We've got a survey customer with long pipelines and a private paved strip, 300 m usable. We'll integrate a fixed-wing drone for them that takes off and lands on wheels, and I need you to design the aircraft. Plan on 40 a year. It carries 70 kg in all: our camera turret, whatever it flies on, and our own boxes. It has to stay up for 4 hours at 125 km/h. Keep take-off weight under 165 kg, span under 7 m and length under 5 m. It travels on a trailer, so nothing may be bigger than 3.5 x 2 m once it's apart, and two people must rig it with hand tools.

The turret is fixed: 20 kg, a 324 mm ball that hangs underneath, four M6 threads on a 120 mm square on top, 24 V and 60 W. It needs a clear view forward and down, it must not touch the ground on landing, and it must not drop off if one of its mounts fails. Our boxes change with every job, so give me an opening on top at least 900 mm long. Structure should hold 3.8 g at full weight without yielding, and touchdowns at 1.8 m/s sink. It works from -20 to +50 °C and stands in full sun. The ground crew must be able to shut the engine down from outside, well away from anything that spins.

The builder is a small short-run workshop for sheet, wood and metal. They have no composite lay-up, and at this volume nobody will pay for press tools, so don't count on either.

## Design

**What four hours and 70 kg demand**

I size for 148 kg at take-off: about 98 kg dry with the turret, plus 50 kg of fuel and boxes. With a lift-to-drag ratio of 10, drag is 148 × 9.81 / 10 = 145 N. At 34.7 m/s that is 5.0 kW, or 7.2 kW at the shaft with a 70 % propeller.

Four hours take 29 kWh. At 200 Wh/kg, batteries would weigh 144 kg, twice the whole payload, so it burns petrol. At 0.55 kg/kWh it uses 4 kg an hour. The tank's vent valve shuts at 28.4 litres, which is 21 kg and about 5 hours. Turret 20, fuel 21 and boxes 29 make the 70 kg.

A 550 cc flat four of 36 kW has five times the cruise power for take-off. The wing has about 3.84 m². With flaps and a lift coefficient of 1.5 it stalls near 20 m/s.

**A clear view puts the propeller behind**

An engine in the nose would put an 810 mm propeller and its exhaust ahead of the camera. A pusher keeps both behind it, but the tail must then pass the propeller. Two booms, 1,624 mm apart, leave about 380 mm from blade tip to boom. The fins lean inward and meet in a short level panel, which ties the booms together and needs only two ruddervators.

The turret hangs ahead of the wing, with the ball 142 mm off the ground before the legs take any weight. The tank sits under the wing, so burning fuel moves the balance little.

**Smooth skins without lay-up**

Aluminium skins would need press tools for the pod's double curves. I form ASA sheet instead, mostly 1 mm, over one-sided formers. ASA is too soft to carry the aircraft, so no main flight or landing load passes through a skin alone.

In the wing, spruce stringers about 40 mm apart hold the sheet flat. In the pod, two 4 mm plywood side webs run from the gear frame to the firewall and take the bending. Flaps and ailerons get 1.2 mm of end float a side, because plastic grows more than the wing in the sun.

**Spars that come apart**

The centre spar is a 60 × 80 × 1.8 box in 7075. A 50 × 2.4 joiner tube slides about 380 mm into it from each outer wing, and a 45 × 1.2 tube, bonded into its outer end, carries on toward the tip.

At 3.8 g, lift spread evenly by area puts 1.8 kN on an outer wing, 0.94 m out: 1.7 kN m. Where the joiner's end is ground to 49.9 mm, its section modulus is 3,990 mm³, so that is 426 MPa, against a yield of 500. The wing's own weight and the fading load at the tip lower it to an estimated 335. The outer tube comes to about 445 and 345 MPa in the same way, and the centre box, with 3.3 kN m at the pod, to 290 and 220.

Each boom has a 50 × 80 × 1.5 box in 6061. A tail load of 380 N, 1.54 m behind the rear boom bolt, gives 585 N m over 8,400 mm³, or 70 MPa against 240.

Loads in the bay hang on two 20 × 40 × 1.5 rails. All 70 kg in the middle of one, at 3.8 g, is 2.6 kN on a 385 mm span: 251 N m, about 150 MPa there and 170 at the nearest bolt holes, against 240.

**Legs that are the springs**

I take 2.1 m/s sink for margin: ½ × 148 × 2.1² = 326 J, plus the weight that the wing doesn't carry. Legs of solid 7075 with the stiffness I need would be about 16 mm thick and weigh some 5.5 kg each, about twice as much as mine. Mine are built like skis: 2 mm facings of 7075 on a core of laminated ash, 20 mm thick in all. The facings take the bending and the core takes the shear. I estimate 2.9 kN a leg, 117 mm of travel and 415 MPa in the facings, against a yield of 500. Four cross ties join the legs' bolts, so the splaying moment passes from leg to leg.

The nose wheel trails on a fork under a sprung rod. The spring gives 42 N/mm with 340 N of preload. The fork halves the force at the wheel, and doubles 22 mm of stroke to about 45.

**Torque at the surfaces**

One servo type does everything: 4 N m rated, 12 peak. An aileron of 0.131 m² and 143 mm chord, fully deflected at 125 km/h with a hinge coefficient of 0.2, needs 740 × 0.131 × 0.143 × 0.2 = 2.8 N m. A flap at 30°, with a coefficient of 0.3, needs about 3 N m at 90 km/h. A ruddervator needs 1 and gets 3. Steering gets 6.7 N m through its longer tiller, and 20 at the peak. The tyre meets the ground about 94 mm behind the steering axis. With a tenth of the weight on it, dragging it sideways at a standstill takes 145 × 0.8 × 0.094 = 11 N m, so there the servo works above its rating for a moment.

**Holding the turret**

Its four posts hang from a carrier that stands on rubber above the bay floor. The rubber is squeezed, and if it fails the carrier rests on the floor.

**Forty sets a year**

Frames, floors and most ribs are flat plywood, cut from drawings with no tooling. The main spars of wing and booms are sawn from drawn box and tube. Milling is kept for parts that a flat cut can't give, such as the boom ribs with their thick hubs, and the fork. Small fairings are printed in nylon. The pod's skins and the lower wing skins are split at frames or ribs to fit the machines. Engine, turret, servos, tyres, brake calipers, bearings, radios and connectors are bought.

**Fuel, wires and brakes**

A closed bulkhead with a foil screen parts the fuel from the bay's electrics. Behind it the frames need varnish, which isn't in the model yet, and the belly drains. A 500 W generator and two battery packs feed a 24 V bus, each through its own fuse and diodes. The stop switch sits in the belly, 2.1 m ahead of the propeller, and cuts ignition and fuel while the servos stay live. One servo pulls both brake cables through an equaliser.

**Building and rigging**

The skeleton is bonded in a jig and lowered into the belly. Turret goes on before engine, so the aircraft stays on its nose wheel. Four M8 bolts hold the centre wing, two fitted bolts each boom, sixteen M3 screws the tail, and one M6 screw locks each outer wing. Plugs at the outer wings and both ends of the booms mate as the parts slide home. The tank lifts out through the deck when the wing is off.

**Check against the brief**

- **Size:** met, 6.05 m span against 7 and 4.34 m long against 5.
- **Transport:** met. The longest piece, the pod with its engine, is 3.13 m; with the centre wing on it is 1.79 m wide. The limit is 3.5 × 2 m.
- **Take-off weight:** not shown yet: an estimated 148 kg against 165, before the tail weight below. My working budget was 85 kg dry with the turret, and plywood, aluminium and plastic miss it by about 13 kg.
- **Payload:** 70 kg met, but only with the load placed properly. Of 29 kg of boxes, 20 go on the rear rail and 9 on the trim rail behind the tank, which is reached only through a small service cover in the belly. Without the turret, 20 kg must go on the front rail or the tail is too heavy to fly. So that a wrong load never takes off, the autopilot holds the ignition off until the crew has entered the weights on all three wheels and they balance; three scales come with the aircraft.
- **Opening:** missed in part. Its length is met, 1,018 mm at the sill against 900, but the 9 kg on the trim rail can't go in through it. A removable weight in the tail must balance all 29 kg in the bay instead; its size, and what it adds to the take-off weight and to the load on wing and booms, have to be worked out.
- **Turret:** interface met (four M6 on a 120 mm square, 24 V at 5 A), retention too (746 N at 3.8 g, where one class 8.8 M6 holds 11 kN), and the view down (clear from 20° below the horizon). The view forward is missed in part, because the nose wheel stands in it. Under the nose the four rod antennas would stand in it too, the longest reaching about 140 mm below the ball's centre, so they hang behind the turret, under the pod. Their range is to be tested there, because the ball, the pod and the legs can shade them. Only the short altimeter stays in front, where it hides no more than the nose does. The wheel is a question to the buyer: is its leg acceptable in the picture, or is one that folds away worth the weight and cost? Ground clearance in the hard landing, an estimated 55 mm, is to be tested.
- **3.8 g:** met on paper for the spars; joints and glue lines are to be tested. The worst strip of wing skin stays smooth to only 1.05 times that load, and to less when hot, so its stringers must go closer together.
- **Touchdown at 1.8 m/s:** to be tested by dropping it. The life of the legs' bonds in wet and frost is unproven. With the nose 8° high, the propeller may come within 30 mm of the ground, before any tyre squash: a limit on that angle, a tail skid or longer legs must be settled.
- **Four hours, and the 300 m strip:** to be tested.
- **40 a year without lay-up or press tools:** the methods are met, though the fuel tank needs a simple rotational mould. The hours for 40 aren't shown and have to be added up.
- **-20 to +50 °C and full sun:** to be tested, after a rework. From a 20 °C workshop, 50 °C air alone uses up the 30 K through which the skins stay smooth, and 15 K of sun on top uses up the flaps' end float. The cylinders are bare, with no ducts, so a long full-power climb on a hot day is the doubt; if they overheat, they need baffles.
- **Outside stop:** met, 2.1 m from the propeller.
- **Rigging by two people with hand tools:** to be tested.
- **Flutter:** not in the brief, but unproven, and it needs clearing before fast flight.

**Open points**

The model that follows doesn't have these yet, and its release waits for all five:

- the tail weight
- the buyer's answer on the nose leg
- the propeller's clearance
- stringers and flap float for the heat
- varnish on the frames behind the bulkhead

design.py (build123d, millimetres) builds the pieces and their assembly, and ends with product, the parts list, where each made piece names the folder of its shop programs. Its other words: bodies: what moves as one, the first standing still; joins: how the copies of a body hold; joints: a tree, each at 0 in the pose drawn; stops: copies that meet at the end of a range; loops: pins that close a linkage; couples: gears, screws, belts and cables; rolls: how it runs on the floor; springs: their two ends; cables: drawn only; order: each copy with the way it comes from, and how far; show: about six seconds of the product at work; along: threaded on before the wire is fixed; bends: pressed aside as the other moves; yearly: how many are made in a year; spec: the ratings, loads, sizes and flows of such a product; drives: what moves each axis; tools: tool points with their payload; balances: it walks, flies, swims or balances. Part 1 of 6:

FILE: design.py
import math
from functools import cache

from build123d import *

# Twin-boom pusher drone. x runs aft from the nose, y to the right wing, z up.

SKIN, DECK_SKIN, BOOM_SKIN = 1.0, 1.2, 0.9  # the hatch and the deck round it are handled most; a boom's shells lie on its spar
GLUE, BUTT = 0.08, 0.09  # bond line, and half of that between two skins' edges
FORMED_GLUE = 0.18  # bond line on a skin's outer face, which the tool doesn't hold to size
SEAM = 1.0
LAND = 0.5  # the bonded flat behind a trailing edge
THIN_PLY, PLY, THICK_PLY = 4, 6, 12
SLOT_PLAY = 0.2
LOOM_HOLE, SOCKET_FLAT, PLUG_HOLE = 22, 9.5, 30  # a socket's flat keeps it from turning
# Panels, booms and tail carry floating plugs that mate as they slide home: gap from the socket's panel to the plug's, its flange and screws, and its height in a boom
DOCK_GAP, DOCK_FLANGE, DOCK_SCREWS, DOCK_Z = 1.4, (36, 36, 2), [(x, y) for x in (-13.5, 13.5) for y in (-13.5, 13.5)], 18

# Pod, in its own frame: x along the chine from the nose, z up from the chine
POD = Location((0, 0, 549), (0, -1.5, 0))
# x, half width, height of the deck, share of it that is straight, its lean, its fullness
DECK_ROWS = [(10, 7, 8, 0, 0.05, 2), (40, 34, 40, 0, 0.15, 2), (77, 62, 77, 0, 0.2, 2), (150, 110, 134, 0, 0.22, 2), (257, 166, 205, 0, 0.22, 2), (374, 214, 264, 0, 0.22, 2),
             (490, 248, 304, 0, 0.22, 2), (607, 268, 331, 0.02, 0.22, 2), (720, 274, 342, 0.05, 0.22, 2), (850, 272, 340, 0.12, 0.21, 2.05), (1020, 260, 326, 0.25, 0.19, 2.1),
             (1200, 244, 307, 0.42, 0.16, 2.2), (1380, 230, 294, 0.6, 0.13, 2.3), (1550, 222, 289, 0.68, 0.12, 2.4), (1700, 222, 289, 0.68, 0.12, 2.4),
             (1860, 222, 272, 0.68, 0.12, 2.4), (2250, 216, 240, 0.68, 0.12, 2.4), (2640, 200, 190, 0.68, 0.12, 2.4)]
# x, depth of the belly, share of it that is straight, its lean, its fullness
BELLY_ROWS = [(10, 6, 0, 0.1, 2), (40, 20, 0.05, 0.5, 2), (77, 36, 0.1, 0.6, 2), (150, 60, 0.15, 0.7, 2.1), (257, 88, 0.2, 0.7, 2.3), (374, 107, 0.25, 0.7, 2.5), (490, 118, 0.3, 0.7, 2.7),
              (720, 126, 0.35, 0.7, 3), (1020, 117, 0.45, 0.65, 3.3), (1200, 108, 0.5, 0.6, 3.6), (1450, 102, 0.55, 0.55, 4), (1900, 108, 0.55, 0.5, 4), (2640, 120, 0.55, 0.4, 4)]
POD_START, POD_END = DECK_ROWS[0][0], DECK_ROWS[-1][0]
DECK_SPLITS, BELLY_SPLIT = (830, 1700), 1548  # butt joints on frames, so that the skins fit the machines
SADDLE_GAP, SADDLE_SHOULDER, SADDLE_FULLNESS, FAIRING_WALL = 2.5, 24, 6, 3.2
SILL_FRONT, SILL_RISE, SILL_LENGTH = (360, 104), 2.8, 1018
HATCH_FRONT_SLANT, HATCH_REAR_SLANT, HATCH_CORNER = 50, 43, 10
SILL = Location((SILL_FRONT[0], 0, SILL_FRONT[1]), (0, -SILL_RISE, 0))
SIDE_HALF, SIDE_LEAN = 222, 0.12  # the flat side that the main legs bear on
SIDE = Location((0, SIDE_HALF, 0), (math.degrees(math.atan(SIDE_LEAN)), 0, 0))
# Two plywood girders run from the gear frame to the firewall; the skins carry no bending. At 3.8 g they work at 20 MPa
WEB_IN, WEB_BOTTOM, WEB_TOP, WEB_TENONS = 2 * THICK_PLY + 3 * GLUE, -8, 200, [(25, 60), (110, 145)]
WEB = SIDE * Pos(0, -WEB_IN - THIN_PLY / 2, 0)
WEB_WINDOWS = [(500, 635), (660, 795), (865, 985), (1010, 1125), (1190, 1265), (1290, 1365), (1400, 1490), (1565, 1620), (1690, 1755), (1875, 1935), (1960, 2110), (2140, 2290), (2420, 2480), (2524, 2585)]
CHINE_Z, CHINE_WIDE = -1.5, 11  # the rails' underside and least width: both skins' edges are bonded to them
PAYLOAD_RAIL, TRIM_RAIL, PAYLOAD_RAIL_WALL, PAYLOAD_RAIL_Z, PAYLOAD_HOLE_YS = (20, 40), (20, 20), 1.5, 26, (-130, -80, -30, 30, 80, 130)  # the rails' underside lies at that z
PAYLOAD_RAILS = [("Payload rail", 1300, PAYLOAD_RAIL), ("Payload rail", 1520, PAYLOAD_RAIL), ("Trim rail", 2502, TRIM_RAIL)]
CLIP_SCREWS = [(1480, 215), (1605, 215)]  # on the right side
NOSE_FRAME_X, GEAR_FRAME_X, BAY_FRAME_XS, BAY_END_X = 224, 460, (DECK_SPLITS[0], 1160), BELLY_SPLIT
LEG_FRAME_X, TANK_FRAME_XS = 1697, (1853, 2333)
FIREWALL_X, SHIELD = POD_END - THICK_PLY / 2, 0.3
FLOOR_Z, FLOOR_HALF, FLOOR_FRONT_HALF = -53, 150, 104  # it is wide only over the turret
FLOOR_WINDOWS = [(538, 602, -52, 52), (706, 816, -58, -8), (706, 816, 8, 58), (908, 992, -30, 30), (1030, 1140, -26, 26), (1180, 1240, -80, 80), (1425, 1525, 10, 85),
                 *((x0, x1, *sorted((side * y0, side * y1))) for side in (1, -1) for x0, x1, y0, y1 in ((1055, 1125, 50, 90), (1255, 1397, 106, 138), (1465, 1530, 106, 138), (1296, 1356, 48, 90)))]
RAIL_SPAN, RAIL_WIDTH, HOOK_XS, BOW_XS = (60, 1000), 26, (170, 880), (640, 1230)
HOOK_HALF, HOOK_DEEP, HOOK_THICK, HOOK_PLAY = 8, 12, 5, 0.4  # they lean at 45 degrees
KEELSON_Y, KEELSON_TOP = 100, -72
KEEL_PADS, KEEL_PAD_HALF, KEEL_PAD_THICK = ((1566, 1682), (1712, 1772)), 32, 5  # under the long antennas
COVER_X, COVER_SIZE, COVER_THICK, COVER_LAND = 2490, (230, 140), 1.2, 9  # to the fuel valve and filter
CLASP_X, CLASP_SCREWS, CLASP_THICK = 1322, [(-9, -20), (9, -20), (0, 13)], 1.5
FILLER_X, FILLER_BORE = 1640, 50
NOSE_CONE = ([(9, -14), (10, -13.5), (17.5, -0.5), (17.5, 0), (9, 0), (9, 12)], [(6.1, -14), (6.1, 12)])
PITOT_LENGTH = 70
# x, diameter and length of the rod antennas, which hang behind the turret, out of its view forward, and of the altimeter puck
ANTENNAS = [(1655, 24, 245), (1825, 10, 188), (1590, 18, 204), (1742, 30, 296), (733, 36, 40)]
SATELLITE_XS, SATELLITE_D, SATELLITE_HIGH = (503, 1468), 39, 42
ANTENNA_THREAD, ANTENNA_STUD = 12, 14  # M12 x 1 bulkhead
LEG_BOLT_ROWS, LEG_BOLT_PITCH = [(1648, 178), (1664, 60)], 134
LEG_BOLTS = [(x + k * LEG_BOLT_PITCH, z) for k in (0, 1) for x, z in LEG_BOLT_ROWS]
LEG_PAD_RADIUS, TIE_D, TIE_THREAD, TIE_WASHER, CUP_WASHER = 15, 14, 19, (24, 8.4, 2), (24, 5)  # each leg's bolts end in ties to the other's
BOLT_INSERT = ([(13, 0), (13.9, 0.5), (13.9, THICK_PLY), (24, THICK_PLY), (24, 14.2), (23.4, 14.5)], [(8, 0), (8, 14.5)])
BEARER_Y, BEARER_TOP, BEARER_SIZE = 156, 172, (52, 42, 70)  # ash blocks in the corners of side webs and tank frames
BEARER_SCREWS, BEARER_INSERT_THREAD = [(-17, -35), (17, -35)], 25
BEARER_INSERT = ([(29.4, -3), (30, -2.7), (30, 0), (13.9, 0), (13.9, BEARER_SIZE[2] - 0.5), (13, BEARER_SIZE[2])],
                 [(6.8, -3), (6.8, BEARER_SIZE[2] - BEARER_INSERT_THREAD), (8, BEARER_SIZE[2] - BEARER_INSERT_THREAD), (8, BEARER_SIZE[2])])
WING_BOLT_XS = [x + out * (THIN_PLY / 2 + GLUE + BEARER_SIZE[0] / 2) for x, out in zip(TANK_FRAME_XS, (-1, 1))]
TANK_SIZE, TANK_RADIUS, TANK_WALL, TANK_Z, TANK_PAD = (430, 330, 224), 30, 2.5, 44, 4  # 29 litres
TANK_X, TANK_STRAP_XS, STRAP_WIDE = 2108, (-120, 120), 25
TANK_BEAD, TANK_BEAD_XS = 20, (-62, 62)  # radius and places of the stiffening beads
TANK_INLET_Z, TANK_SPIGOT, TANK_PORT_X, TANK_VENT_Y, TANK_PORT_D, ELBOW_HIGH = 66, (25, 28), 165, 85, 20, 12
FILLER_HOSE, HOSE_BEAD, HOSE_SEAT, HOSE_BEND, HOSE_CLIP = (31, 24.6), 27, (-47, -28), 35, (9, 0.7)  # the hose is clipped behind a bead on the neck and on the tank
SCREEN, SCREEN_LAP, SCREEN_WINDOW = 0.2, 10, (162, 132, 0, 245, 55)  # aluminium foil, bonded over the window in the bay's end frame
# That frame walls the fuel off from the electrics. Behind it the belly drains at the low end of each room, on both sides of the keelsons, and limber holes let a leak run aft in a climb
DRAIN_XS, DRAIN_YS, DRAIN_D, LIMBER_D = [x + 8 for x in (BAY_END_X, LEG_FRAME_X, *TANK_FRAME_XS)], (0, KEELSON_Y + 16, -KEELSON_Y - 16), 6, 14
TANK_WAY, WING_SOCKET, SIDE_WAY, BAY_WAY = (168, 12), (40, 174), (177, 6), (165, -32)  # the deck's opening under the wing, and ways for the looms
HATCH_SPAN = (220, 1580)
FILLER_NECK = ([(24, -52), (HOSE_BEAD, -49), (HOSE_BEAD, HOSE_SEAT[0]), *((TANK_SPIGOT[0], z) for z in HOSE_SEAT), (HOSE_BEAD, HOSE_SEAT[1]), (HOSE_BEAD, -26),
                (FILLER_BORE - 0.2, -22), (FILLER_BORE - 0.2, 0), (86, 0), (86, 1), (80, 3)], [(20, -52), (20, -18), (42, -18), (42, 1.4), (56, 1.4), (56, 3)])
FILLER_GASKET = (55, 43, 2)  # squeezed to 1.6 when the cap seats
FILLER_CAP = ([(39, -10), (42, -8.5), (42, -2.5), (39.5, -2.5), (39.5, 0), (64, 0), (64, 2), (60, 3.5)], ())

# Wing, in its own frame: x along the root chord from the leading edge
SPAN = 6050
WING = Location((1725, 0, 840), (0, 2.5, 0))
ROOT_CHORD, KINK_CHORD, THICKNESS, CAMBER = 750, 510, 0.125, 13
CENTRE_HALF, PANEL_LENGTH, DROOP = 885, 1864, 1.0
HINGE_SHARE = 0.75  # this line of the wing is straight
HINGE_X = HINGE_SHARE * ROOT_CHORD
COVE_X = HINGE_X - 10
PANEL = WING * Location((0, CENTRE_HALF + SEAM, 0), (-DROOP, 0, 0))
TIP_LENGTH = SPAN / 2 - CENTRE_HALF - SEAM - PANEL_LENGTH
# y from the kink, leading edge, trailing edge, share of the kink's thickness
TIP_ROWS = [(0, HINGE_X - HINGE_SHARE * KINK_CHORD, HINGE_X + (1 - HINGE_SHARE) * KINK_CHORD, 1), (90, 250, 640, 0.72), (160, 308, 585, 0.48), (225, 368, 515, 0.23), (TIP_LENGTH, 422, 450, 0.012)]
HINGE_Z, SURFACE_DROOP = 8.6, 3.1
SPAR_X, PANEL_REAR_X, LOOM_X, LOOM_Z = 270, HINGE_X - 33, 345, 12
# At 3.8 g and 148 kg the 7075 spars work at 220 MPa (box), 335 (joiner) and 345 (outer tube), against a yield of 500, with no help from the stringers; the box also takes the booms' torque
CENTRE_BOX, CENTRE_BOX_WALL, CENTRE_BOX_Z, CENTRE_BOX_HALF = (60, 80), 1.8, 13, CENTRE_HALF - PLY - 1
RIB_YS = [THIN_PLY / 2 + k * (PANEL_LENGTH - THIN_PLY) / 8 for k in range(9)]  # every other rib carries a hinge
JOINER_Z, JOINER_D, JOINER_WALL, JOINER_SPAN = 9.5, 50, 2.4, (-390, 620)
OUTER_SPAR_D, OUTER_SPAR_WALL, OUTER_SPAR_SPAN = 45, 1.2, (510, PANEL_LENGTH)
OUTER_SPAR_HOLE, OUTER_SPAR_HOLE_YS = 28, [a + (b - a) * k / 8 for a, b in zip(RIB_YS[4:], RIB_YS[5:]) for k in (1, 3, 5, 7)]  # lightening holes on the neutral axis, outboard
SLEEVE_D, SLEEVE_BORE, SLEEVE_SPAN, JOINER_FIT = 52, 50.2, (-392, -2), 49.9  # the sleeve is honed and the joiner's end ground, which leaves 0.3 of play
JOINER_NOSE = ([(38, -20), (JOINER_FIT - 0.4, -4), (JOINER_FIT - 0.4, 0), (OUTER_SPAR_D, 0), (OUTER_SPAR_D, 10)], [(33, -20), (41, -4), (41, 10)])
SEAT_YS, SEAT_THICK, SEAT_DEEP = (-16, -385), 8, 9  # the sleeve lies in two pairs of seats inside the box
NOSE_STRIP_D, NOSE_STRIP_Z = 10, 0.3  # spruce; it backs the skins' seam
# Spruce stringers bend with the spars, and part the skins into strips that stay smooth to 3.8 g, or in 30 K of sun; they themselves hold to 1.5 times that load
UPPER_STRINGER, LOWER_STRINGER, RIB_MARGIN = (4, 14, 6), (3, 9, 5), 6  # width, and depth at the panel's root and kink; what a rib keeps behind them
SERVO_SHARES, SERVO_CLEAR = (0.477, 0.534, 0.591, 0.648), 124  # these stop at the servos' frames, which end that far beyond their ribs
# Upper (1) or lower (-1) skin, shares of the chord, and span; the short ones end before they meet the spar
PANEL_STRINGERS = {"Wing stringer": (1, (0.283, 0.336, 0.389, 0.442, 0.495, 0.548, 0.601, 0.654), 0, PANEL_LENGTH), "Front wing stringer": (1, (0.075, 0.13, 0.23), 0, PANEL_LENGTH),
                   "Short wing stringer": (1, (0.18,), 0, RIB_YS[6] + 3), "Lower stringer": (-1, (0.24, 0.3, 0.36, 0.42), 0, PANEL_LENGTH), "Front lower stringer": (-1, (0.075, 0.13), 0, PANEL_LENGTH),
                   "Short lower stringer": (-1, (0.185,), 0, RIB_YS[6] + 3), "Root stringer": (-1, SERVO_SHARES, 0, RIB_YS[2] + 6),
                   "Middle stringer": (-1, SERVO_SHARES, RIB_YS[2] + SERVO_CLEAR, RIB_YS[6] + 6), "Outer stringer": (-1, SERVO_SHARES, RIB_YS[6] + SERVO_CLEAR, PANEL_LENGTH)}
DEEP_STRINGER, LIGHT_STRINGER, SPAR_PACKER, PACKER_XS = (4, 12), (3, 8), (6, 6), (275, 270)  # the packers lie between the box and the lower and upper skins
# Section, and x and skin of each; the short ones lie outboard of the rear feet
CENTRE_STRINGERS = {"Centre stringer": (DEEP_STRINGER, [(x, 1) for x in (39, 76, 114, 152, 190, 229, 311, 350, 390, 430, 470)]),
                    "Light centre stringer": (LIGHT_STRINGER, [*((x, 1) for x in (512, 556, 600)), *((x, -1) for x in (33, 70, 118, 155, 192, 229, 317, 363, 407, 451, 494, 530, 566, 602))])}
FOOT_STRINGER_X, FOOT_STRINGER_Y, TRAILING_STRIP_XS, TRAILING_STRIP = 637, 175, (674, 712), 3  # the strips stand between both skins, behind the ribs
PIN_XS, PIN_Z, PIN_D, PIN_WALL, PIN_SPAN, LOCK_Y = (141, 495), 9, 14, 1.5, (-47, 242), -29  # bonded with the panel rigged and its lock screw in
FOOT_BLOCK, FOOT_BLOCK_SCREW_XS, FOOT_D, FOOT_LENGTHS = (40, 25, 18), (-13, 13), 24, (40, 22)
SADDLE_RIB, SADDLE_RIB_START, CENTRE_RIB_YS = 3, 55, (350, 565)
CENTRE_RIB_END = TRAILING_STRIP_XS[0] - TRAILING_STRIP / 2 - GLUE
SADDLE_RIB_Y = BEARER_Y - (FOOT_BLOCK[1] + SADDLE_RIB) / 2
LOCK_WIDE, LOCK_SPAN, LOCK_BOTTOM, LOCK_TOP = 40, (-40, -7.5), -16, 36
NOTCH_X, BOOM_BOLT_XS, BOOM_BOLT_HOLE, BOOM_BOLT_GRIP = 480, (525, 650), 6.02, 58  # fitted bolts in reamed holes
# A boom rib's hub is keyed and bonded on the box: a tail load of 380 N a boom puts 1.9 MPa into the bond, and 55 into the hub
BOOM_RIB, BOOM_RIB_SPAN, BOOM_HUB = 2.5, (215, 680), (68, 88, 20)
RIB_GROMMET = ([(LOOM_HOLE - 0.5, -BOOM_RIB - 2), (LOOM_HOLE + 0.6, -BOOM_RIB), (LOOM_HOLE + 0.6, 0), (27, 0), (27, 2)], [(17, -BOOM_RIB - 2), (17, 2)])

# Control surfaces and their servos
HINGE_ROD, HINGE_ROD_WALL, HINGE_ROD_EDGE, LUG_RADIUS, HORN_Y, HORN_THICK, HORN_SLOT_X = 4, 0.5, 0.3, 7, 34, 4, 38
END_GAP = 4.5  # 1.2 of end float a side: a flap grows 1.6 more than the wing in 30 K of sun
HORN_PLATE, HORN_PLATE_X = (28, 16, 1.5), 29
HINGE_BUSH = ([(11.4, 0), (12, 0.3), (12, 1.3), (7, 1.3), (7, 7), (6.4, 7.3)], [(4.1, 0), (4.1, 7.3)])
SERVO_CASE, SERVO_WIDE, SERVO_HIGH, SERVO_EARS, SERVO_EAR_Z = (-46, 14), 26, 60, (-56, 24), (-15, -12)
SERVO_HOLES, SERVO_ARM, ARM_Z = [(x, y) for x in (-51, 19) for y in (-6.5, 6.5)], 36, (3, 7)
SERVO_IN_HATCH = Location((0, sum(ARM_Z) / 2, SERVO_WIDE / 2 + 0.2), (90, 0, 0))
HATCH_XS, HATCH_YS, HATCH_THICK, HATCH_SCREWS = (-66, 34), (-18, 80), 2, [(x, y) for x in (-60, 28) for y in (-12, 74)]
WING_SERVO_X, WING_ROD, TAIL_ROD, THROTTLE_ROD = HINGE_X - 100, 110, 82, 200

# Booms, from their front joint; tail, from their rear joint
BOOM_Y, BOOM_HALF, BOOM_CAP = 812, 25.1, 19
BOOM_LENGTH, BOOM_FRONT, BOOM_REAR = 1278, 140, 112  # inside heights
BOOM = Location((2476, BOOM_Y, 820), (0, 0.6, 0))
TAIL = BOOM * Pos(BOOM_LENGTH + SEAM, 0, 0)
STUB_ROWS = [(-390, -20, 50), (-350, -38, 64), (-310, -55, 69), (-262, -67, 71), (-120, -70, 71), (-SEAM / 2, -70, 70)]  # x, bottom, top
STUB_SPLIT = -290  # so that it fits the printer
STUB_HALF, STUB_PLAY, STUB_FRONT = 26.3, 0.4, 502  # it slides between the boom ribs with that play a side, as far as that x of the wing
BOOM_GAP = 2 * (STUB_HALF + STUB_PLAY)
STUB_HOLLOW = [(-279, 1, -44, 50), (-252, 25.3, -66, 69.5), (1, 25.3, -69.5, 69.5)]  # x, half width, bottom, top
BOX_WIDE, BOX_HIGH, BOX_WALL, BOX_START, BOX_END = 50, 80, 1.5, -250, 169.5
SPIGOT, SPIGOT_WALL, SPIGOT_SPAN = (46.6, 76.6), 1.2, (20, 170)  # the tail's own box, which slides into it with 0.2 a side
SPIGOT_NOSE, ROOT_BOLTS, ROOT_WAY_Z, ROOT_WAY_D = 14, [(y, z) for y in (-15, 15) for z in (-11, 11)], 4, 14
FOOT_BEAM_D, FOOT_BEAM_WALL, FOOT_BEAM_Z, SEAM_STRIP = 14, 1.5, -20, (10, 3)
BOX_HOLE_XS, BOX_HOLE, BOOM_BUSH = range(500, 1221, 80), 46, (13.9, BOOM_BOLT_HOLE, BOOM_GAP - 0.2)  # lightening holes only where the moment is small
RIVET_NUT, RIVET_NUT_HEAD = (5, 9), 6  # their heads lie flush in countersinks
BOOM_SCREWS = [(14, 14), (44, 14), (66, 33), (78, -6), (98, 12), (44, -33), (98, -33)]
STUB_SCREWS = [(-16, 33), (-66, 33), (-116, 33)]
FOOT_SCREW_XS, FOOT_SCREW_ZS, FOOT_TAPER_X = (34, 164), (-27, 27), 178
FIN_X, FIN_CHORD, FIN_THICKNESS, FIN_FILLET = 42, 466, 0.095, (34, 18.5)
KNEE_Z, TOP_Z, TOP_HALF, KNEE_RADIUS, TOP_RADIUS = 123, 548, 326, 110, 80
FIN_ROOT_Z = BOOM_REAR / 2 + SKIN
FIN_SLOPE = math.atan2(TOP_Z - KNEE_Z, BOOM_Y - TOP_HALF)
FIN_HINGE_X, RUDDER_HALF = 408, 268
FIN_SPAR_THICK, FIN_SPAR_SLOT = (2, THIN_PLY), 12
FIN_SPAR_XS, FIN_SERVO_X, FIN_COVE_X = (SPIGOT_SPAN[1] + FIN_SPAR_THICK[0] / 2, FIN_HINGE_X - 24), FIN_HINGE_X - 76, FIN_HINGE_X - 6
TOP_RIB_YS, SPLICE, SPLICE_LENGTH = (THIN_PLY / 2 + 0.05, 200), (3, 34), 300
SPLICE_X = FIN_SPAR_XS[0] + FIN_SPAR_THICK[0] / 2 + GLUE + SPLICE[0] / 2
FOOT_ROWS = [(0, 0), (FIN_X + FIN_CHORD - 130, 0), (FIN_X + FIN_CHORD - 60, 4), (FIN_X + FIN_CHORD - 22, 17), (FIN_X + FIN_CHORD, 42)]  # x, rise of its keel

# Nose gear, in the strut's frame: z up the strut from the fork's pivot
STRUT = Location((243, 0, 142), (0, 7.7, 0))
NOSE_TYRE, MAIN_TYRE = 154, 250
FORK_FRONT, FORK_REAR, FORK_THICK, FORK_GAP, PRONG = 96, 99, 14, 52, 9
FORK = Location(STRUT.position, (0, math.degrees(math.asin((STRUT.position.Z - NOSE_TYRE / 2) / FORK_REAR)), 0))
COLLAR_Z, COLLAR_ARM, CLAMP_HIGH, LINK_THICK = 103, 77, 12, 6
STRUT_D, STRUT_FOOT, STRUT_BORE, SPRING_SEAT, TRAVEL = 38, 90, 30, 228, 22
GLAND_Z, GLAND_TOP, PISTON_TOP, ROD_D, STRUT_PLUG = 55, 112, 122, 20, 292
SPRING_WIRE, SPRING_D, SPRING_FREE, SPRING_COILS = 5, 28, 114, 12
BUFFER_D, BUFFER_BORE, BUFFER_HIGH, BUFFER_SQUEEZE, GLAND_BUSH = 15, 9, 18, 6, (23, ROD_D, 15)  # rubber round the stem's tip takes the last of the travel
STEM_TOP = SPRING_SEAT - TRAVEL
BUFFER_Z = STEM_TOP - BUFFER_HIGH + BUFFER_SQUEEZE
B6005, B6202, B608 = (25, 32, 47, 12), (15, 21.4, 35, 11), (8, 12.5, 22, 7)  # bore, inner ring, outside, width
SEAT_PRESS = 0.01  # outer rings sit in M7 bores
BLOCK_Z, BRACE_Z, GEAR_DECK_Z, BLOCK_BOLTS, CHEEK_Y = 345, 359, 420, [(x, y) for x in (-25, 25) for y in (-25, 25)], 70
# Deck and brace are tenoned through the cheeks, and these through both frames, with a cleat in each corner. A 3 g landing with spin-up drag puts 19 MPa on the tenons' ends, glue not counted
GEAR_DECK_SPAN, GEAR_DECK_TENONS, GEAR_BRACE_SPAN, GEAR_BRACE_TENONS = (-62, 150), [(-44, -14), (26, 56), (96, 126)], (-45, 61), [(-37, -17), (1, 21), (39, 59)]
CHEEK_TENONS, CHEEK_RIM, CLEAT, CLEAT_LENGTH = ([(-46, -28), (-14, 2)], [(-90, -72), (-56, -36)]), 9, 12, 48
TILLER_ARM = 60
STEERING_SERVO = Location((TAIL_ROD, TILLER_ARM - SERVO_ARM, GEAR_DECK_Z + PLY - SERVO_EAR_Z[0]), (0, 0, 180))
TILLER_TOP = STEERING_SERVO.position.Z + ARM_Z[1]
STRUT_TUBE = ([(STRUT_D - 1, STRUT_FOOT), (STRUT_D, STRUT_FOOT + 0.5), (STRUT_D, BLOCK_Z - 3), (STRUT_D - 2, BLOCK_Z - 2), (28.5, BLOCK_Z - 2), (28.5, BLOCK_Z), (24.99, BLOCK_Z), (24.99, TILLER_TOP - 1), (23, TILLER_TOP)],
              [(32, STRUT_FOOT), (32, GLAND_TOP + 3), (STRUT_BORE, GLAND_TOP + 3), (STRUT_BORE, SPRING_SEAT), (0, SPRING_SEAT), (0, STRUT_PLUG), (16, STRUT_PLUG + 2.9), (16, TILLER_TOP)])
GLAND = ([(26, GLAND_Z), (34, GLAND_Z + 8), (34, STRUT_FOOT), (29.5, STRUT_FOOT), (29.5, STRUT_FOOT + 3), (32, STRUT_FOOT + 3), (32, GLAND_TOP - 1.5), (29, GLAND_TOP)], [(GLAND_BUSH[0], GLAND_Z), (GLAND_BUSH[0], GLAND_TOP)])
PISTON_ROD = ([(ROD_D - 3, -9), (ROD_D - 0.06, -7.5), (ROD_D - 0.06, GLAND_TOP), (STRUT_BORE - 0.3, GLAND_TOP), (STRUT_BORE - 0.3, PISTON_TOP), (17, PISTON_TOP),
               (17, BUFFER_Z - 0.5), (16, BUFFER_Z), (BUFFER_BORE - 0.1, BUFFER_Z), (BUFFER_BORE - 0.1, STEM_TOP - 0.3), (BUFFER_BORE - 0.7, STEM_TOP)], ())
BLOCK_SEAT = B6005[2] - SEAT_PRESS
STEERING_BLOCK = ([(53, BLOCK_Z), (54, BLOCK_Z + 0.5), (54, GEAR_DECK_Z - 7), (84, GEAR_DECK_Z - 7), (84, GEAR_DECK_Z - 0.5), (83, GEAR_DECK_Z)],
                  [(48, BLOCK_Z), (BLOCK_SEAT, BLOCK_Z + 0.5), (BLOCK_SEAT, BLOCK_Z + B6005[3]), (43, BLOCK_Z + B6005[3]), (43, GEAR_DECK_Z - B6005[3]), (BLOCK_SEAT, GEAR_DECK_Z - B6005[3]),
                   (BLOCK_SEAT, GEAR_DECK_Z - 0.5), (48, GEAR_DECK_Z)])

# Wheels, z along the axle: seat and flange diameters, half width, hub diameter and half length, web, bearing, bolt circle radius, bolt
MAIN_RIM, NOSE_RIM = (150, 168, 22, 44, 21, 6, B6202, 34, 5), (76, 88, 17, 29, 14, 4, B608, 25, 4)
MAIN_TYRE_WIDE, NOSE_TYRE_WIDE = 54, 42
TREAD_COUNT, TREAD_SLANT, TREAD_GROOVE = 24, 35, (18, 2.5, 3)  # slanted grooves in the main tyres' shoulders: length, width, depth
TYRE_STRETCH = 0.975  # the beads are that much of their seats
TRACK, AXLE_X = 1290, 2162
WHEEL = Location((AXLE_X, TRACK / 2, MAIN_TYRE / 2), (-90, 0, 0))
DISC_D, DISC_Z, DISC_THICK, SHOE_Z, SHOE_THICK, SHOE_RADIUS = 120, -32, 2, -51, 12, 108  # 7075-T6 is bent cold at 9 times its thickness
CALIPER_BOSS = SHOE_THICK + 2  # its lever swings clear of the shoe
CALIPER_X, CALIPER_SCREWS, CALIPER_LEVER, CALIPER_STOP = 64, [(62, -24), (62, 24)], 30, (92, -44, SHOE_Z - CALIPER_BOSS - 3)
AXLE_SEAT = MAIN_RIM[4]
AXLE_END = SHOE_Z - SHOE_THICK - 18
AXLE = ([(10, AXLE_END), (12, AXLE_END + 1), (12, SHOE_Z - 4), (9.5, SHOE_Z - 4), (9.5, SHOE_Z), (28, SHOE_Z), (28, -42), (20, -38), (20, -AXLE_SEAT), (14.99, -AXLE_SEAT), (14.99, AXLE_SEAT - 0.5), (9.5, AXLE_SEAT - 0.5),
         (9.5, AXLE_SEAT + 3), (12, AXLE_SEAT + 3), (12, AXLE_SEAT + 18), (10, AXLE_SEAT + 19)], ())

# Spacers: outside, bore, length
TILLER_SPACER, STEERING_SPACER = (28.5, 25.1, TILLER_TOP - CLAMP_HIGH - GEAR_DECK_Z), (28.5, 25.1, GEAR_DECK_Z - BLOCK_Z - 2 * B6005[3])
NOSE_SPACER, NOSE_HUB_SPACER = (12, 8.1, FORK_GAP / 2 - NOSE_RIM[4]), (12, 8.1, 2 * (NOSE_RIM[4] - B608[3]))
HUB_SPACER, AXLE_COLLAR, DISC_SPACER = (20, 15.25, 2 * (MAIN_RIM[4] - B6202[3])), (20, 12.1, 3), (9, 5.3, -MAIN_RIM[5] - DISC_Z - DISC_THICK)
FRONT_FOOT, REAR_FOOT = ((FOOT_D, 8.2, length) for length in FOOT_LENGTHS)
MAIN_PILOT, NOSE_PILOT = ((rim[6][2] - 4.02, bore, 2 * (rim[4] - rim[6][3]) - 0.4) for rim, bore in ((MAIN_RIM, 27), (NOSE_RIM, 14)))  # they centre a wheel's halves on each other

# Main legs, in the pod's frame. They are the landing springs: a 7075 facing lies flush in each side of an ash core, and takes the bending
# Run from the top along the leg, leading edge, trailing edge, and the narrow and the wide rounded edge that the facings leave
LEG_ROWS = [(0, 1648, 1838, 12, 12), (35, 1628, 1838, 12, 12), (80, 1614, 1839, 12, 16), (126, 1610, 1840, 10, 20), (175, 1622, 1848, 8, 20), (215, 1646, 1864, 9, 23), (276, 1698, 1897, 14, 28),
            (490, 1852, 1992, 16, 30), (610, 1945, 2056, 12, 20), (735, 2046, 2126, 11, 15)]
LEG_TOP, LEG_ROOT_RUN, LEG_RADIUS, LEG_SPREAD = 230, 180, 165, 41.5
LEG_THICK, LEG_FACING, FACING_SEAM = 20, 2, (1, 2.4)  # the seam beside a facing, at its foot and its top, is filled with the epoxy and painted over
LEG_BED = LEG_THICK / 2 - LEG_FACING - FORMED_GLUE
# Each core is cut from a blank of ash veneers laminated over a former, so that the grain follows its knee; they lie in turn along the root and along the swept shank
LEG_BLANK_THICK, LEG_BLANK_XS, LEG_BLANK_RUNS = 24, (1560, 2176), (-60, 790)
LEG_HOLLOWS = [((1715, 52, 76), (1722, 74, 72)), ((1821, 314, 46), (1956, 548, 26))]  # openings in the core that the facings close: x, run and width at both ends
LEG_SEAT = DECK_SKIN + FORMED_GLUE  # its inner face, from the side's inner face
LEG_CAP, LEG_CAP_RIM = 2, 1.5  # the bright plate that closes a leg's foot, and how far it stands out
SHOE_START, SHOE_SEAT, SHOE_BOLT_RUNS, SHOE_TIP = 596, -LEG_THICK / 2, (610, 638, 666), 13  # the axle shoe's tongue lies on the inner facing; its radius at the top
SHOE_NECK = [(-42, 24), (-100, -28)]  # its edges at the lower and the upper end of the bend, from the axle
SHOE_INSERT_SEAT, SHOE_INSERT_BORES = SHOE_SEAT + LEG_FACING + THICK_PLY, (14, 25)  # its screws end, with thread lock, in flanged inserts under the outer facing

# Engine, from its front face on the thrust line
THRUST_Z, ISOLATOR_D, ISOLATOR_HIGH, MOUNT_THICK = 48, 40, 30, 6
ISOLATORS, ENGINE_BOLTS = [(y, z) for y in (-95, 95) for z in (-80, 80)], [(y, z) for y in (-38, 38) for z in (-38, 38)]
ENGINE_X = POD_END + SHIELD + ISOLATOR_HIGH + MOUNT_THICK
ENGINE = POD * Pos(ENGINE_X, 0, THRUST_Z)
CYLINDER_XS, STAGGER, FILTER_D, FILTER_Z = (131, 238), 8, 88, 158
EXHAUST_Y, EXHAUST_Z, EXHAUST_SCREW_YS = 120, -58, (76, 164)
HUB_X, PROP_THICK, PROP_D, PROP_PITCH, PROP_ANGLE, PROP_BOLT_RADIUS = 328, 44, 810, 710, 46.5, 30  # 32 x 28 inch
PROP = ENGINE * Location((HUB_X, 0, 0), (0, 90, 0)) * Rot(0, 0, -PROP_ANGLE)
BLADE_ROWS = [(30, 50, 38), (90, 58, 26), (170, 68, 14), (260, 62, 9), (340, 48, 6), (390, 34, 4), (PROP_D / 2, 18, 2.5)]  # radius, chord, thickness
THROTTLE_SERVO_X, THROTTLE_Y, THROTTLE_RANGE = 2575, 45, 75
WAY_D, GROMMET = 16.5, ([(16, -THICK_PLY - SHIELD), (17, 1 - THICK_PLY), (17, 0), (22, 0), (22, 2)], [(12, -THICK_PLY - SHIELD), (12, 2)])
FIREWALL_WAYS = [(0, -60), (-45, -60), (45, -60)]  # fuel, ignition, generator

# Camera turret, from the ball's centre
TURRET_X, BALL_Z, BALL_D, BALL_HALF, PAN_ANGLE = 1326, -280, 324, 111, 40
TURRET = POD * Pos(TURRET_X, 0, BALL_Z)
# It hangs by four posts from a carrier that stands on rubber over the floor: the rubber is squeezed, and if it failed the carrier would rest on the floor
DAMPERS, DAMPER_D, DAMPER_HIGH, DAMPER_STUD = [(x, y) for x in (-105, 105) for y in (-125, 125)], 25, 20, 18
TURRET_POSTS, TURRET_BOSS, TURRET_THREAD, CARRIER_THICK = [(x, y) for x in (-60, 60) for y in (-60, 60)], (16, 12), 17, 5
TURRET_TOP, CARRIER_Z = 166, FLOOR_Z + DAMPER_HIGH
TURRET_SOCKET_YS = (11, -11)  # supply and CAN; Ethernet for the video
TURRET_POST = (14, 6.2, CARRIER_Z - BALL_Z - TURRET_TOP - TURRET_BOSS[1])
CHEEK_SCREWS = (-150, -105, -60, 60, 105, 150)  # round each cheek's cover, in degrees from its top
CAMERA_WINDOWS = [(20, -22, 92), (20, 24, 62), (-22, 14, 44)]  # above and beside the line of sight, in degrees, and diameter
STOW_ANGLE = 205  # the windows look aft

# Electrics, in the pod's frame
BATTERY_X, BATTERY_SIZE, BATTERY_STRAP_XS = 570, (170, 66, 52), (-50, 50)
BOARD_X, BOARD_SIZE, BOARD_SPACER, BOARD_HOLES = 775, (170, 150), 8, [(0, 0), *((x, y) for x in (-79, 79) for y in (-69, 69))]
HOOD, HOOD_WALL, HOOD_FLANGE, HOOD_SCREWS = (186, 156, 48), 1.6, 14, [(x, y) for x in (-70, 70) for y in (-86, 86)]
BOARD_INPUTS = {name: (-73, 56 - 24 * k) for k, name in enumerate(("right pack", "generator", "left pack"))}
BOARD_OUTPUTS = {name: (60, 62 - 13 * k) for k, name in enumerate(("right wing", "throttle", "steering", "turret", "brake", "left wing"))}
BOARD_PLUGS = {"command radio": (-66, -66.7), "video radio": (-54, -66.7), "autopilot": (-28, -66.7), "fuel valve": (0, -66.7), "ignition": (12, -66.7), "switch": (24, -66.7), "run": (72, -55), "CAN": (64, -16)}
# Length, width, height and number of sockets
AUTOPILOT, COMMAND_RADIO, VIDEO_RADIO, IGNITION, REGULATOR = (110, 76, 34, 10), (90, 60, 22, 5), (90, 60, 22, 4), (96, 62, 30, 6), (80, 56, 26, 2)
FLOOR_BOXES = [(Pos(950, 0, FLOOR_Z), AUTOPILOT), (Pos(1090, 70, FLOOR_Z), COMMAND_RADIO), (Pos(1090, -70, FLOOR_Z), VIDEO_RADIO)]
FIREWALL_BOXES = [(Location(Plane((POD_END + SHIELD, y, THRUST_Z), x_dir=(0, 0, 1), z_dir=(1, 0, 0))), size) for y, size in ((-150, IGNITION), (150, REGULATOR))]  # on the engine's side, away from the fuel
MASTER_X, MASTER_D, MASTER_WAY = 530, 22, (669, 35)
BRAKE_SERVO = Location((1478, -SERVO_ARM, FLOOR_Z - SERVO_EAR_Z[0]))
BRAKE_CABLE_YS, BRAKE_CABLE_Z, BRAKE_RANGE = (-6, 6), FLOOR_Z + 25, 35
SWITCH_X, VENT_X, BRAKE_EXIT = 880, 1790, Location(Plane((1735, 195, -52), z_dir=(0, 0.87, -0.5)))


def along(rows, x):
    """The values of a table at x, on curves that pass through its rows and never overshoot them."""
    k = max(0, min(len(rows) - 2, sum(row[0] <= x for row in rows) - 1))

    def rate(i, c):
        return (rows[i + 1][c] - rows[i][c]) / (rows[i + 1][0] - rows[i][0])

    def slope(i, c):
        if i in (0, len(rows) - 1):
            return rate(min(i, len(rows) - 2), c)
        p, q = rate(i - 1, c), rate(i, c)
        return 2 * p * q / (p + q) if p * q > 0 else 0

    h = rows[k + 1][0] - rows[k][0]
    t = (x - rows[k][0]) / h
    return [(1 + 2 * t) * (1 - t) ** 2 * rows[k][c] + t * (1 - t) ** 2 * h * slope(k, c) + t * t * (3 - 2 * t) * rows[k + 1][c] + t * t * (t - 1) * h * slope(k + 1, c) for c in range(1, len(rows[0]))]


def steps(a, b, count):
    return [a + (b - a) * k / count for k in range(count + 1)]


def between(a, b, t):
    return a + (b - a) * t


def ease(t):
    t = min(max(t, 0), 1)
    return t * t * (3 - 2 * t)


def spaced(points, count):
    """Points at even steps along a fine line, closer where it turns."""
    ways = [math.atan2(b[1] - a[1], b[0] - a[0]) for a, b in zip(points, points[1:])]
    lengths = [math.dist(a, b) for a, b in zip(points, points[1:])]
    total, run = sum(lengths), [0]
    for k, length in enumerate(lengths):
        run.append(run[-1] + length / total + 0.2 * abs(math.remainder(ways[k] - ways[max(k - 1, 0)], math.tau)))
    out, k = [], 0
    for s in steps(0, run[-1], count):
        while k < len(lengths) - 1 and run[k + 1] < s:
            k += 1
        t = (s - run[k]) / (run[k + 1] - run[k])
        out.append((between(points[k][0], points[k + 1][0], t), between(points[k][1], points[k + 1][1], t)))
    return out


def normals(points):
    """Unit normals to the left of a line of points."""
    out = []
    for k, p in enumerate(points):
        a, b = points[max(k - 1, 0)], points[min(k + 1, len(points) - 1)]
        before, after = math.dist(a, p) or 1, math.dist(p, b) or 1
        du, dv = (p[0] - a[0]) / before + (b[0] - p[0]) / after, (p[1] - a[1]) / before + (b[1] - p[1]) / after
        out.append((-dv / math.hypot(du, dv), du / math.hypot(du, dv)))
    return out


def spline(points):
    return Edge.make_spline([Vector(p) for p in points], parameters=list(range(len(points))))


def loop(*runs):
    """A closed wire: each run of three points or more is a spline, and straight lines join the runs."""
    edges = []
    for run, following in zip(runs, runs[1:] + runs[:1]):
        if len(run) > 2:
            edges.append(spline(run))
        if (Vector(run[-1]) - Vector(following[0])).length > 1e-6:
            edges.append(Edge.make_line(run[-1], following[0]))
    return Wire(edges)


def left(place):
    """The same place on the aircraft's left side."""
    p = Plane(place)
    flip = lambda v: (v.X, -v.Y, v.Z)
    return Location(Plane(flip(p.origin), x_dir=flip(p.x_dir), z_dir=flip(p.z_dir)))


def both(*places):
    """Right-hand places, then the left-hand ones."""
    return [*places, *map(left, places)]


def mirrored(part):
    with BuildPart() as other:
        add(part.mirror(Plane.XZ))
    return other.part


def spot(place, *point):
    return tuple(round(v, 4) for v in (place * Pos(*point)).position)


def way(place, *direction):
    return tuple(round(v, 7) for v in (place * Pos(*direction)).position - place.position)


def into(place, solid):
    """The solid, drawn anew in the frame of that place."""
    return solid.transform_shape(Matrix(place.inverse().wrapped.Transformation()))


def hole(at, d, depth, **more):
    """A drilled hole from a place's origin along its -z."""
    return {"at": at, "d": d, "depth": depth, **more}


def toward(origin, direction):
    """A place whose z points that way."""
    return Location(Plane(origin, z_dir=direction))


def rod(at, d, length):
    return Solid.make_cylinder(d / 2, length, Plane(at))


def slab(x0, x1, y0, y1, z0, z1):
    return Solid.make_box(x1 - x0, y1 - y0, z1 - z0, Plane((x0, y0, z0)))


def bores(holes):
    def bore(at, d, depth, countersink=None, tap=None, ream=None):
        if countersink:
            return at * Rot(0, 0, 30) * turned([(d, -depth), (d, (d - countersink) / 2), (countersink, 0)])
        return rod(at * Pos(0, 0, -depth), tap or ream or d, depth)

    return [bore(**h) for h in holes]


def drilled(solid, holes):
    with BuildPart() as piece:
        add(solid)
        add(bores(holes), mode=Mode.SUBTRACT)
    return piece.part


def plate(outline, thick, plane=Plane.XZ):
    """A flat piece, centred on the plane of its outline."""
    with BuildPart() as piece:
        extrude(plane * outline, amount=thick / 2, dir=plane.z_dir, both=True)
    return piece.part


def turned(outside, inside=()):
    """A piece of revolution about z, from its outside and its bore as (diameter, z) with z rising."""
    inside = list(inside) or [(0, outside[0][1]), (0, outside[-1][1])]
    with BuildPart() as piece:
        with BuildSketch(Plane.XZ):
            Polygon(*[(d / 2, z) for d, z in [*outside, *inside[::-1]]], align=None)
        revolve(axis=Axis.Z)
    return piece.part


def sleeve(d, bore, length, edge=0.3):
    """The outside and the bore of a plain bush."""
    return [(d - 2 * edge, 0), (d, edge), (d, length - edge), (d - 2 * edge, length)], [(bore, 0), (bore, length)]


def ring_of(count, radius, start=0):
    return [(radius * math.cos(a), radius * math.sin(a)) for a in (math.radians(start + 360 * k / count) for k in range(count))]


def corners(xs, ys):
    return [(x, y) for x in xs for y in ys]


# ---------------------------------------------------------------- standard parts
@cache
def screw(d, length, head, high, top, key):
    with BuildPart() as piece:
        add(turned([(0.78 * d, -length), (d, 0.11 * d - length), (d, 0), (head, 0), (head, high - (head - top) / 2), (top, high)]))
        with BuildSketch(Plane.XY.offset(high)):
            RegularPolygon(key / 2, 6, major_radius=False)
        extrude(amount=-high / 2, mode=Mode.SUBTRACT)
    return piece.part


def cap_screw(d, length):
    head, key = {4: (7, 3), 5: (8.5, 4), 6: (10, 5), 8: (13, 6)}[d]
    return screw(d, length, head, d, 0.9 * head, key)


def button_screw(d, length):
    head, key = {3: (5.7, 2), 5: (9.5, 3), 6: (10.5, 4), 8: (14, 5)}[d]
    return screw(d, length, head, 0.55 * d, head - 0.8 * d, key)


def sunk_screw(d, length):
    with BuildPart() as piece:
        add(turned([(0.8 * d, -length), (d, 0.1 * d - length), (d, -0.62 * d), (2.24 * d, 0)]))
        with BuildSketch():
            RegularPolygon(0.625 * d / 2, 6, major_radius=False)
        extrude(amount=-0.4 * d, mode=Mode.SUBTRACT)
    return piece.part


@cache
def tapping_screw(d, length):
    return turned([(0.2 * d, -length), (d, 0.8 * d - length), (d, 0), (1.89 * d, 0), (1.89 * d, 0.48 * d), (1.27 * d, 0.83 * d)])


def nut(d, thin=False):
    flats, high, collar = {4: (7, 3.2, 1.8), 5: (8, 4.7, 1.5), 6: (10, 5.2, 1.8), 8: (13, 6.8, 2.4), 12: (18, 6 if thin else 10.8, 3.6), 16: (24, 8, 0)}[d]
    with BuildPart() as piece:
        with BuildSketch():
            RegularPolygon(flats / 2, 6, major_radius=False)
        extrude(amount=high)
        if not thin:
            add(rod(Pos(0, 0, high), 0.92 * flats, collar))
        Hole(d / 2)
    return piece.part


def ring(d, bore, width):
    return turned([(d, 0), (d, width)], [(bore, 0), (bore, width)])


def dowel(d, length):
    return turned([(0.8 * d, 0), (d, 0.1 * d), (d, length - 0.1 * d), (0.8 * d, length)])


def inner_ring(bearing):
    return ring(bearing[1], bearing[0], bearing[3])


def outer_ring(bearing):
    return ring(bearing[2], bearing[1] + 0.6, bearing[3])


# ---------------------------------------------------------------- pod skins
def saddle_height(x):
    """The rear deck's crown lies just under the wing."""
    line = [spot(POD.inverse() * WING, u, 0, -v) for u, v in foil(0, -1, SKIN)]
    rows = [(p[0], p[2] - SADDLE_GAP - SKIN) for p in line[6::3]]
    return along([(DECK_SPLITS[1] - 40, rows[0][1] + 8), *rows, (POD_END + 40, rows[-1][1] - 18)], x)[0]

@cache
def pod_quarter(x, part):
    """The inside of the "deck", "saddle" or "belly" from the right chine to the middle, as (y, height)."""
    half, high, straight, lean, full = along(DECK_ROWS, x)
    if part == "belly":
        high, straight, lean, full = along(BELLY_ROWS, x)
    elif part == "saddle":
        high = saddle_height(x)
        straight, full = 1 - SADDLE_SHOULDER / high, SADDLE_FULLNESS
    straight = max(straight, 0.001)
    side = [(half - lean * z, z) for z in steps(0, straight * high, 30)[:-1]]
    for t in steps(0, math.pi / 2, 200):
        radius = (math.cos(t) ** full + math.sin(t) ** full) ** (-1 / full)
        z = between(straight * high, high, radius * math.sin(t))
        side.append(((half - lean * z) * radius * math.cos(t), z))
    return spaced(side, 18)


def pod_arch(x, part, out=0.0):
    """That section from the left chine to the right, moved out square to the surface."""
    arch = lambda at: [(-y, z) for y, z in pod_quarter(at, part)] + pod_quarter(at, part)[-2::-1]
    points, moved = arch(x), []
    for p, n, a, b in zip(points, normals(points), arch(x - 2), arch(x + 2)):
        reach = out * math.hypot(1, ((b[0] - a[0]) * n[0] + (b[1] - a[1]) * n[1]) / 4)
        moved.append((p[0] + n[0] * reach, p[1] + n[1] * reach) if p[1] > 0 else (p[0] + reach / n[0], 0))
    return moved


def pod_stations(x0, x1):
    """Sections lie closer toward the nose, and toward both ends."""
    a, b = math.sqrt(x0 + 60), math.sqrt(x1 + 60)
    return [between(a, b, between(t, ease(t), 0.85)) ** 2 - 60 for t in steps(0, 1, max(round((x1 - x0) / 32), round((b - a) / 0.65), 10))]


def pod_line(x, part, out=0.0):
    return [(x, y, -z if part == "belly" else z) for y, z in pod_arch(x, part, out)]


@cache
def pod_skin(x0, x1, part, thick=SKIN, wall=None):
    """It stands that thick on the pod's lines; a thicker wall grows inward."""
    line = lambda x, out: [(x, y, max(z, BUTT) * (-1 if part == "belly" else 1)) for y, z in pod_arch(x, part, out)]
    return Solid.make_loft([loop(line(x, thick), line(x, thick - (wall or thick))[::-1]) for x in pod_stations(x0 + BUTT, x1 - BUTT)])


def crown_skin(part):
    return DECK_SKIN if part == "deck" else SKIN


def on_crown(x, part):
    """The place on the outside of the middle line, z outward."""
    sign, high = -1 if part == "belly" else 1, lambda at: pod_quarter(at, part)[-1][1]
    slope = (high(x + 2) - high(x - 2)) / 4
    return Location(Plane((x, 0, sign * high(x)), x_dir=(1, 0, sign * slope), z_dir=(-slope, 0, sign))) * Pos(0, 0, crown_skin(part))


def pod_half_width(x, z, part="deck"):
    return along([(high, y) for y, high in pod_quarter(x, part)], z)[0]


def under_crown(x, part, radius):
    """Where a flat face of that radius bears on the inside, z inward."""
    quarter = pod_quarter(x, part)
    drop = quarter[-1][1] - along(quarter[::-1], radius)[0]
    return on_crown(x, part) * Pos(0, 0, -crown_skin(part) - drop - 0.05) * Rot(180, 0, 0)


def side_place(x, z):
    """On the right side's outer face: z outward, y up."""
    aft = Vector(20, pod_half_width(x + 10, z) - pod_half_width(x - 10, z), 0)
    up = Vector(0, pod_half_width(x, z + 10) - pod_half_width(x, z - 10), 20)
    return Location(Plane((x, pod_half_width(x, z), z), x_dir=-aft, z_dir=up.cross(aft))) * Pos(0, 0, DECK_SKIN + GLUE)


def clasp_place(over=0):
    """At the sill, or that far over it."""
    return side_place(CLASP_X, over + sill_z(CLASP_X))


def leg_bolt_places():
    """On the side's inner face, z outward."""
    return [SIDE * Location((x, 0, z), (-90, 0, 0)) for x, z in LEG_BOLTS]


def through(place, d, reach=5):
    return hole(place * Pos(0, 0, reach), d, 2 * reach + DECK_SKIN)


def belly_holes(front):
    antennas = [through(on_crown(x, "belly"), ANTENNA_THREAD + 0.5) for x, *_ in ANTENNAS if (x < BELLY_SPLIT) == front]
    if not front:
        drains = [through(Pos(x, y, belly_z(x, y) - SKIN) * OVER, DRAIN_D) for x, y in corners(DRAIN_XS, DRAIN_YS)]
        return [*antennas, *(through(at, 10, 12) for at in both(BRAKE_EXIT)), *drains, through(on_crown(VENT_X, "belly"), 14)]
    return [*antennas, through(on_crown(MASTER_X, "belly"), MASTER_D + 0.5), through(on_crown(SWITCH_X, "belly"), 6.2),
            hole(POD.inverse() * STRUT * Location((0, 0, 300), (180, 0, 0)), 42, 45),
            *(hole(Location((TURRET_X + x, y, -115), (180, 0, 0)), d, 25) for x, y, d in [(0, 0, 60), *((x, y, 30) for x, y in TURRET_POSTS)])]


def bay_deck_holes():
    bolts = [*(through(at, 10) for at in both(*leg_bolt_places()[:2])), *(through(side_place(*p), 3.4) for p in CLIP_SCREWS)]
    return [*bolts, *(through(at, 3.8) for at in both(*(clasp_place() * Pos(*p) for p in CLASP_SCREWS[:2]))), through(on_crown(FILLER_X, "deck"), FILLER_BORE, 8)]


def rear_deck_holes():
    feet = [hole(Pos(x, y, saddle_height(x) + 8), FOOT_D + 3, 20) for x, y in corners(WING_BOLT_XS, (BEARER_Y, -BEARER_Y))]
    return [*(through(at, 10) for at in both(*leg_bolt_places()[2:])), *feet]


def tank_opening():
    """The tank lifts out through it when the wing is off."""
    with BuildSketch(Plane.XY.offset(saddle_height(TANK_X))) as opening:
        with Locations((sum(TANK_FRAME_XS) / 2, 0)):
            RectangleRounded(TANK_FRAME_XS[1] - TANK_FRAME_XS[0] - THIN_PLY - 6, 2 * TANK_WAY[0], TANK_WAY[1])
    return opening.sketch


def hatch_holes():
    places = [*((on_crown(x, "deck"), ANTENNA_THREAD + 0.5) for x in SATELLITE_XS), *((at, 3.8) for at in both(clasp_place() * Pos(*CLASP_SCREWS[2])))]
    return [through(SILL.inverse() * at, d) for at, d in places]


def hatch_prism(grow):
    """The hatch seen from the side, in the sill's frame."""
    high = 320
    front, rear = (1 / math.tan(math.radians(a)) for a in (HATCH_FRONT_SLANT, HATCH_REAR_SLANT))
    with BuildSketch() as side:
        Polygon((0, 0), (SILL_LENGTH, 0), (SILL_LENGTH + high * rear, high), (-high * front, high), align=None)
        if grow:
            offset(amount=grow, kind=Kind.INTERSECTION)
        fillet(side.vertices().group_by(Axis.Y)[0], HATCH_CORNER + grow)
    return plate(side.sketch, 800).solid()


def belly_span(front):
    return (POD_START, BELLY_SPLIT) if front else (BELLY_SPLIT, POD_END)


def belly_z(x, y):
    """The inside of the belly."""
    return -along(pod_quarter(x, "belly")[::-1], abs(y))[0]


def cover_place():
    """On the inside of the belly, where the service cover's frame lies."""
    xs, y = [COVER_X + side * (COVER_SIZE[0] / 2 + COVER_LAND) for side in (-1, 1)], COVER_SIZE[1] / 2 + COVER_LAND
    z0, z1 = (belly_z(x, y) + GLUE for x in xs)
    return Location((COVER_X, 0, (z0 + z1) / 2), (0, -math.degrees(math.atan2(z1 - z0, xs[1] - xs[0])), 0))


def cover_outline(grow):
    with BuildSketch() as outline:
        RectangleRounded(COVER_SIZE[0] + 2 * grow, COVER_SIZE[1] + 2 * grow, 20 + grow)
    return outline.sketch


def cover_opening():
    return Pos(spot(cover_place(), 0, 0, -1)) * cover_outline(0.6)


def cover_screws():
    return corners((24 - COVER_SIZE[0] / 2, 0, COVER_SIZE[0] / 2 - 24), (7 - COVER_SIZE[1] / 2, COVER_SIZE[1] / 2 - 7))


def make_service_cover():
    """Its slots let fumes and any spilt fuel out."""
    with BuildSketch() as cover:
        add(cover_outline(0))
        cut_round(cover_screws(), 3.3)
        with GridLocations(90, 14, 2, 5):
            SlotOverall(70, 5, mode=Mode.SUBTRACT)
    return plate(cover.sketch, COVER_THICK, Plane.XY)


def make_cover_frame():
    with BuildSketch() as frame:
        add(cover_outline(COVER_LAND))
        add(cover_outline(-14), mode=Mode.SUBTRACT)
        cut_round(cover_screws(), 2)
    return plate(frame.sketch, PLY, Plane.XY)


def make_belly(front):
    with BuildPart() as belly:
        add(pod_skin(*belly_span(front), "belly"))
        add(bores(belly_holes(front)), mode=Mode.SUBTRACT)
        if not front:
            extrude(cover_opening(), amount=12, both=True, mode=Mode.SUBTRACT)
    return belly.part


def padded(x):
    return any(x0 < x < x1 for x0, x1 in KEEL_PADS)


def make_keel_pad(k):
    x0, x1 = KEEL_PADS[k]
    with BuildPart() as pad:
        add(Solid.make_loft([loop(pod_line(x, "belly", -GLUE)[6:-6], pod_line(x, "belly", -GLUE - KEEL_PAD_THICK)[-7:5:-1]) for x in steps(x0, x1, 8)]))
        add(slab(x0 - 1, x1 + 1, -KEEL_PAD_HALF, KEEL_PAD_HALF, -200, 0), mode=Mode.INTERSECT)
        add(bores([through(on_crown(x, "belly"), ANTENNA_THREAD + 0.5, 8) for x, *_ in ANTENNAS if x0 < x < x1]), mode=Mode.SUBTRACT)
    return pad.part


def make_nose_deck():
    with BuildPart() as deck:
        add(pod_skin(POD_START, DECK_SPLITS[0], "deck"))
        add(SILL * hatch_prism(SEAM), mode=Mode.SUBTRACT)
    return deck.part


def make_bay_deck():
    with BuildPart() as deck:
        add(pod_skin(*DECK_SPLITS, "deck", DECK_SKIN))
        add(SILL * hatch_prism(SEAM), mode=Mode.SUBTRACT)
        add(bores(bay_deck_holes()), mode=Mode.SUBTRACT)
    return deck.part


def make_rear_deck():
    with BuildPart() as deck:
        add(pod_skin(DECK_SPLITS[1], POD_END, "saddle"))
        add(servo_opening(throttle_hatch()), mode=Mode.SUBTRACT)
        extrude(tank_opening(), amount=20, both=True, mode=Mode.SUBTRACT)
        add(bores(rear_deck_holes()), mode=Mode.SUBTRACT)
    return deck.part


def make_hatch():
    with BuildPart() as hatch:
        add(into(SILL, pod_skin(*HATCH_SPAN, "deck", DECK_SKIN)))
        add(hatch_prism(-BUTT), mode=Mode.INTERSECT)
        add(bores(hatch_holes()), mode=Mode.SUBTRACT)
    return hatch.part


def make_wing_fairing():
    """The right half of the deck's run-out on the wing's nose."""
    x0, wing = DECK_SPLITS[1] + SEAM, POD.inverse() * WING
    with BuildPart() as fairing:
        add(pod_skin(x0, x0 + 190, "deck", wall=FAIRING_WALL))
        add(slab(x0 - 5, x0 + 200, 0, 300, saddle_height(x0) + SKIN + SEAM, 400), mode=Mode.INTERSECT)
        add(wing * wing_prism(-10, 300, 0.35), mode=Mode.SUBTRACT)
        add(wing * slab(20, 300, -10, 300, -80, 0), mode=Mode.SUBTRACT)
    return fairing.part


# ---------------------------------------------------------------- pod structure
def frame_place(x):
    return POD * Location((x, 0, 0), (0, 0, 90))


def pod_face(x, thick, top="deck"):
    """What fits inside the skins all through a frame's thickness, as (y, z)."""
    runs = []
    for part in (top, "belly"):
        pairs = zip(pod_line(x - thick / 2, part, -GLUE), pod_line(x + thick / 2, part, -GLUE))
        runs.append([min(a, b, key=lambda p: math.hypot(p[1], p[2]))[1:] for a, b in pairs])
    return Face(loop(runs[0], runs[1][::-1]))


def sill_z(x):
    return SILL_FRONT[1] + (x - SILL_FRONT[0]) * math.tan(math.radians(SILL_RISE))


def window(half_low, half_high, z0, z1, radius):
    with BuildSketch() as opening:
        Polygon((-half_low, z0), (half_low, z0), (half_high, z1), (-half_high, z1), align=None)
        fillet(opening.vertices(), radius)
    return opening.sketch


def cut_round(points, d):
    """Round holes in the sketch that is being drawn."""
    add([Face(Wire.make_circle(d / 2, Plane((*p, 0)))) for p in points], mode=Mode.SUBTRACT)
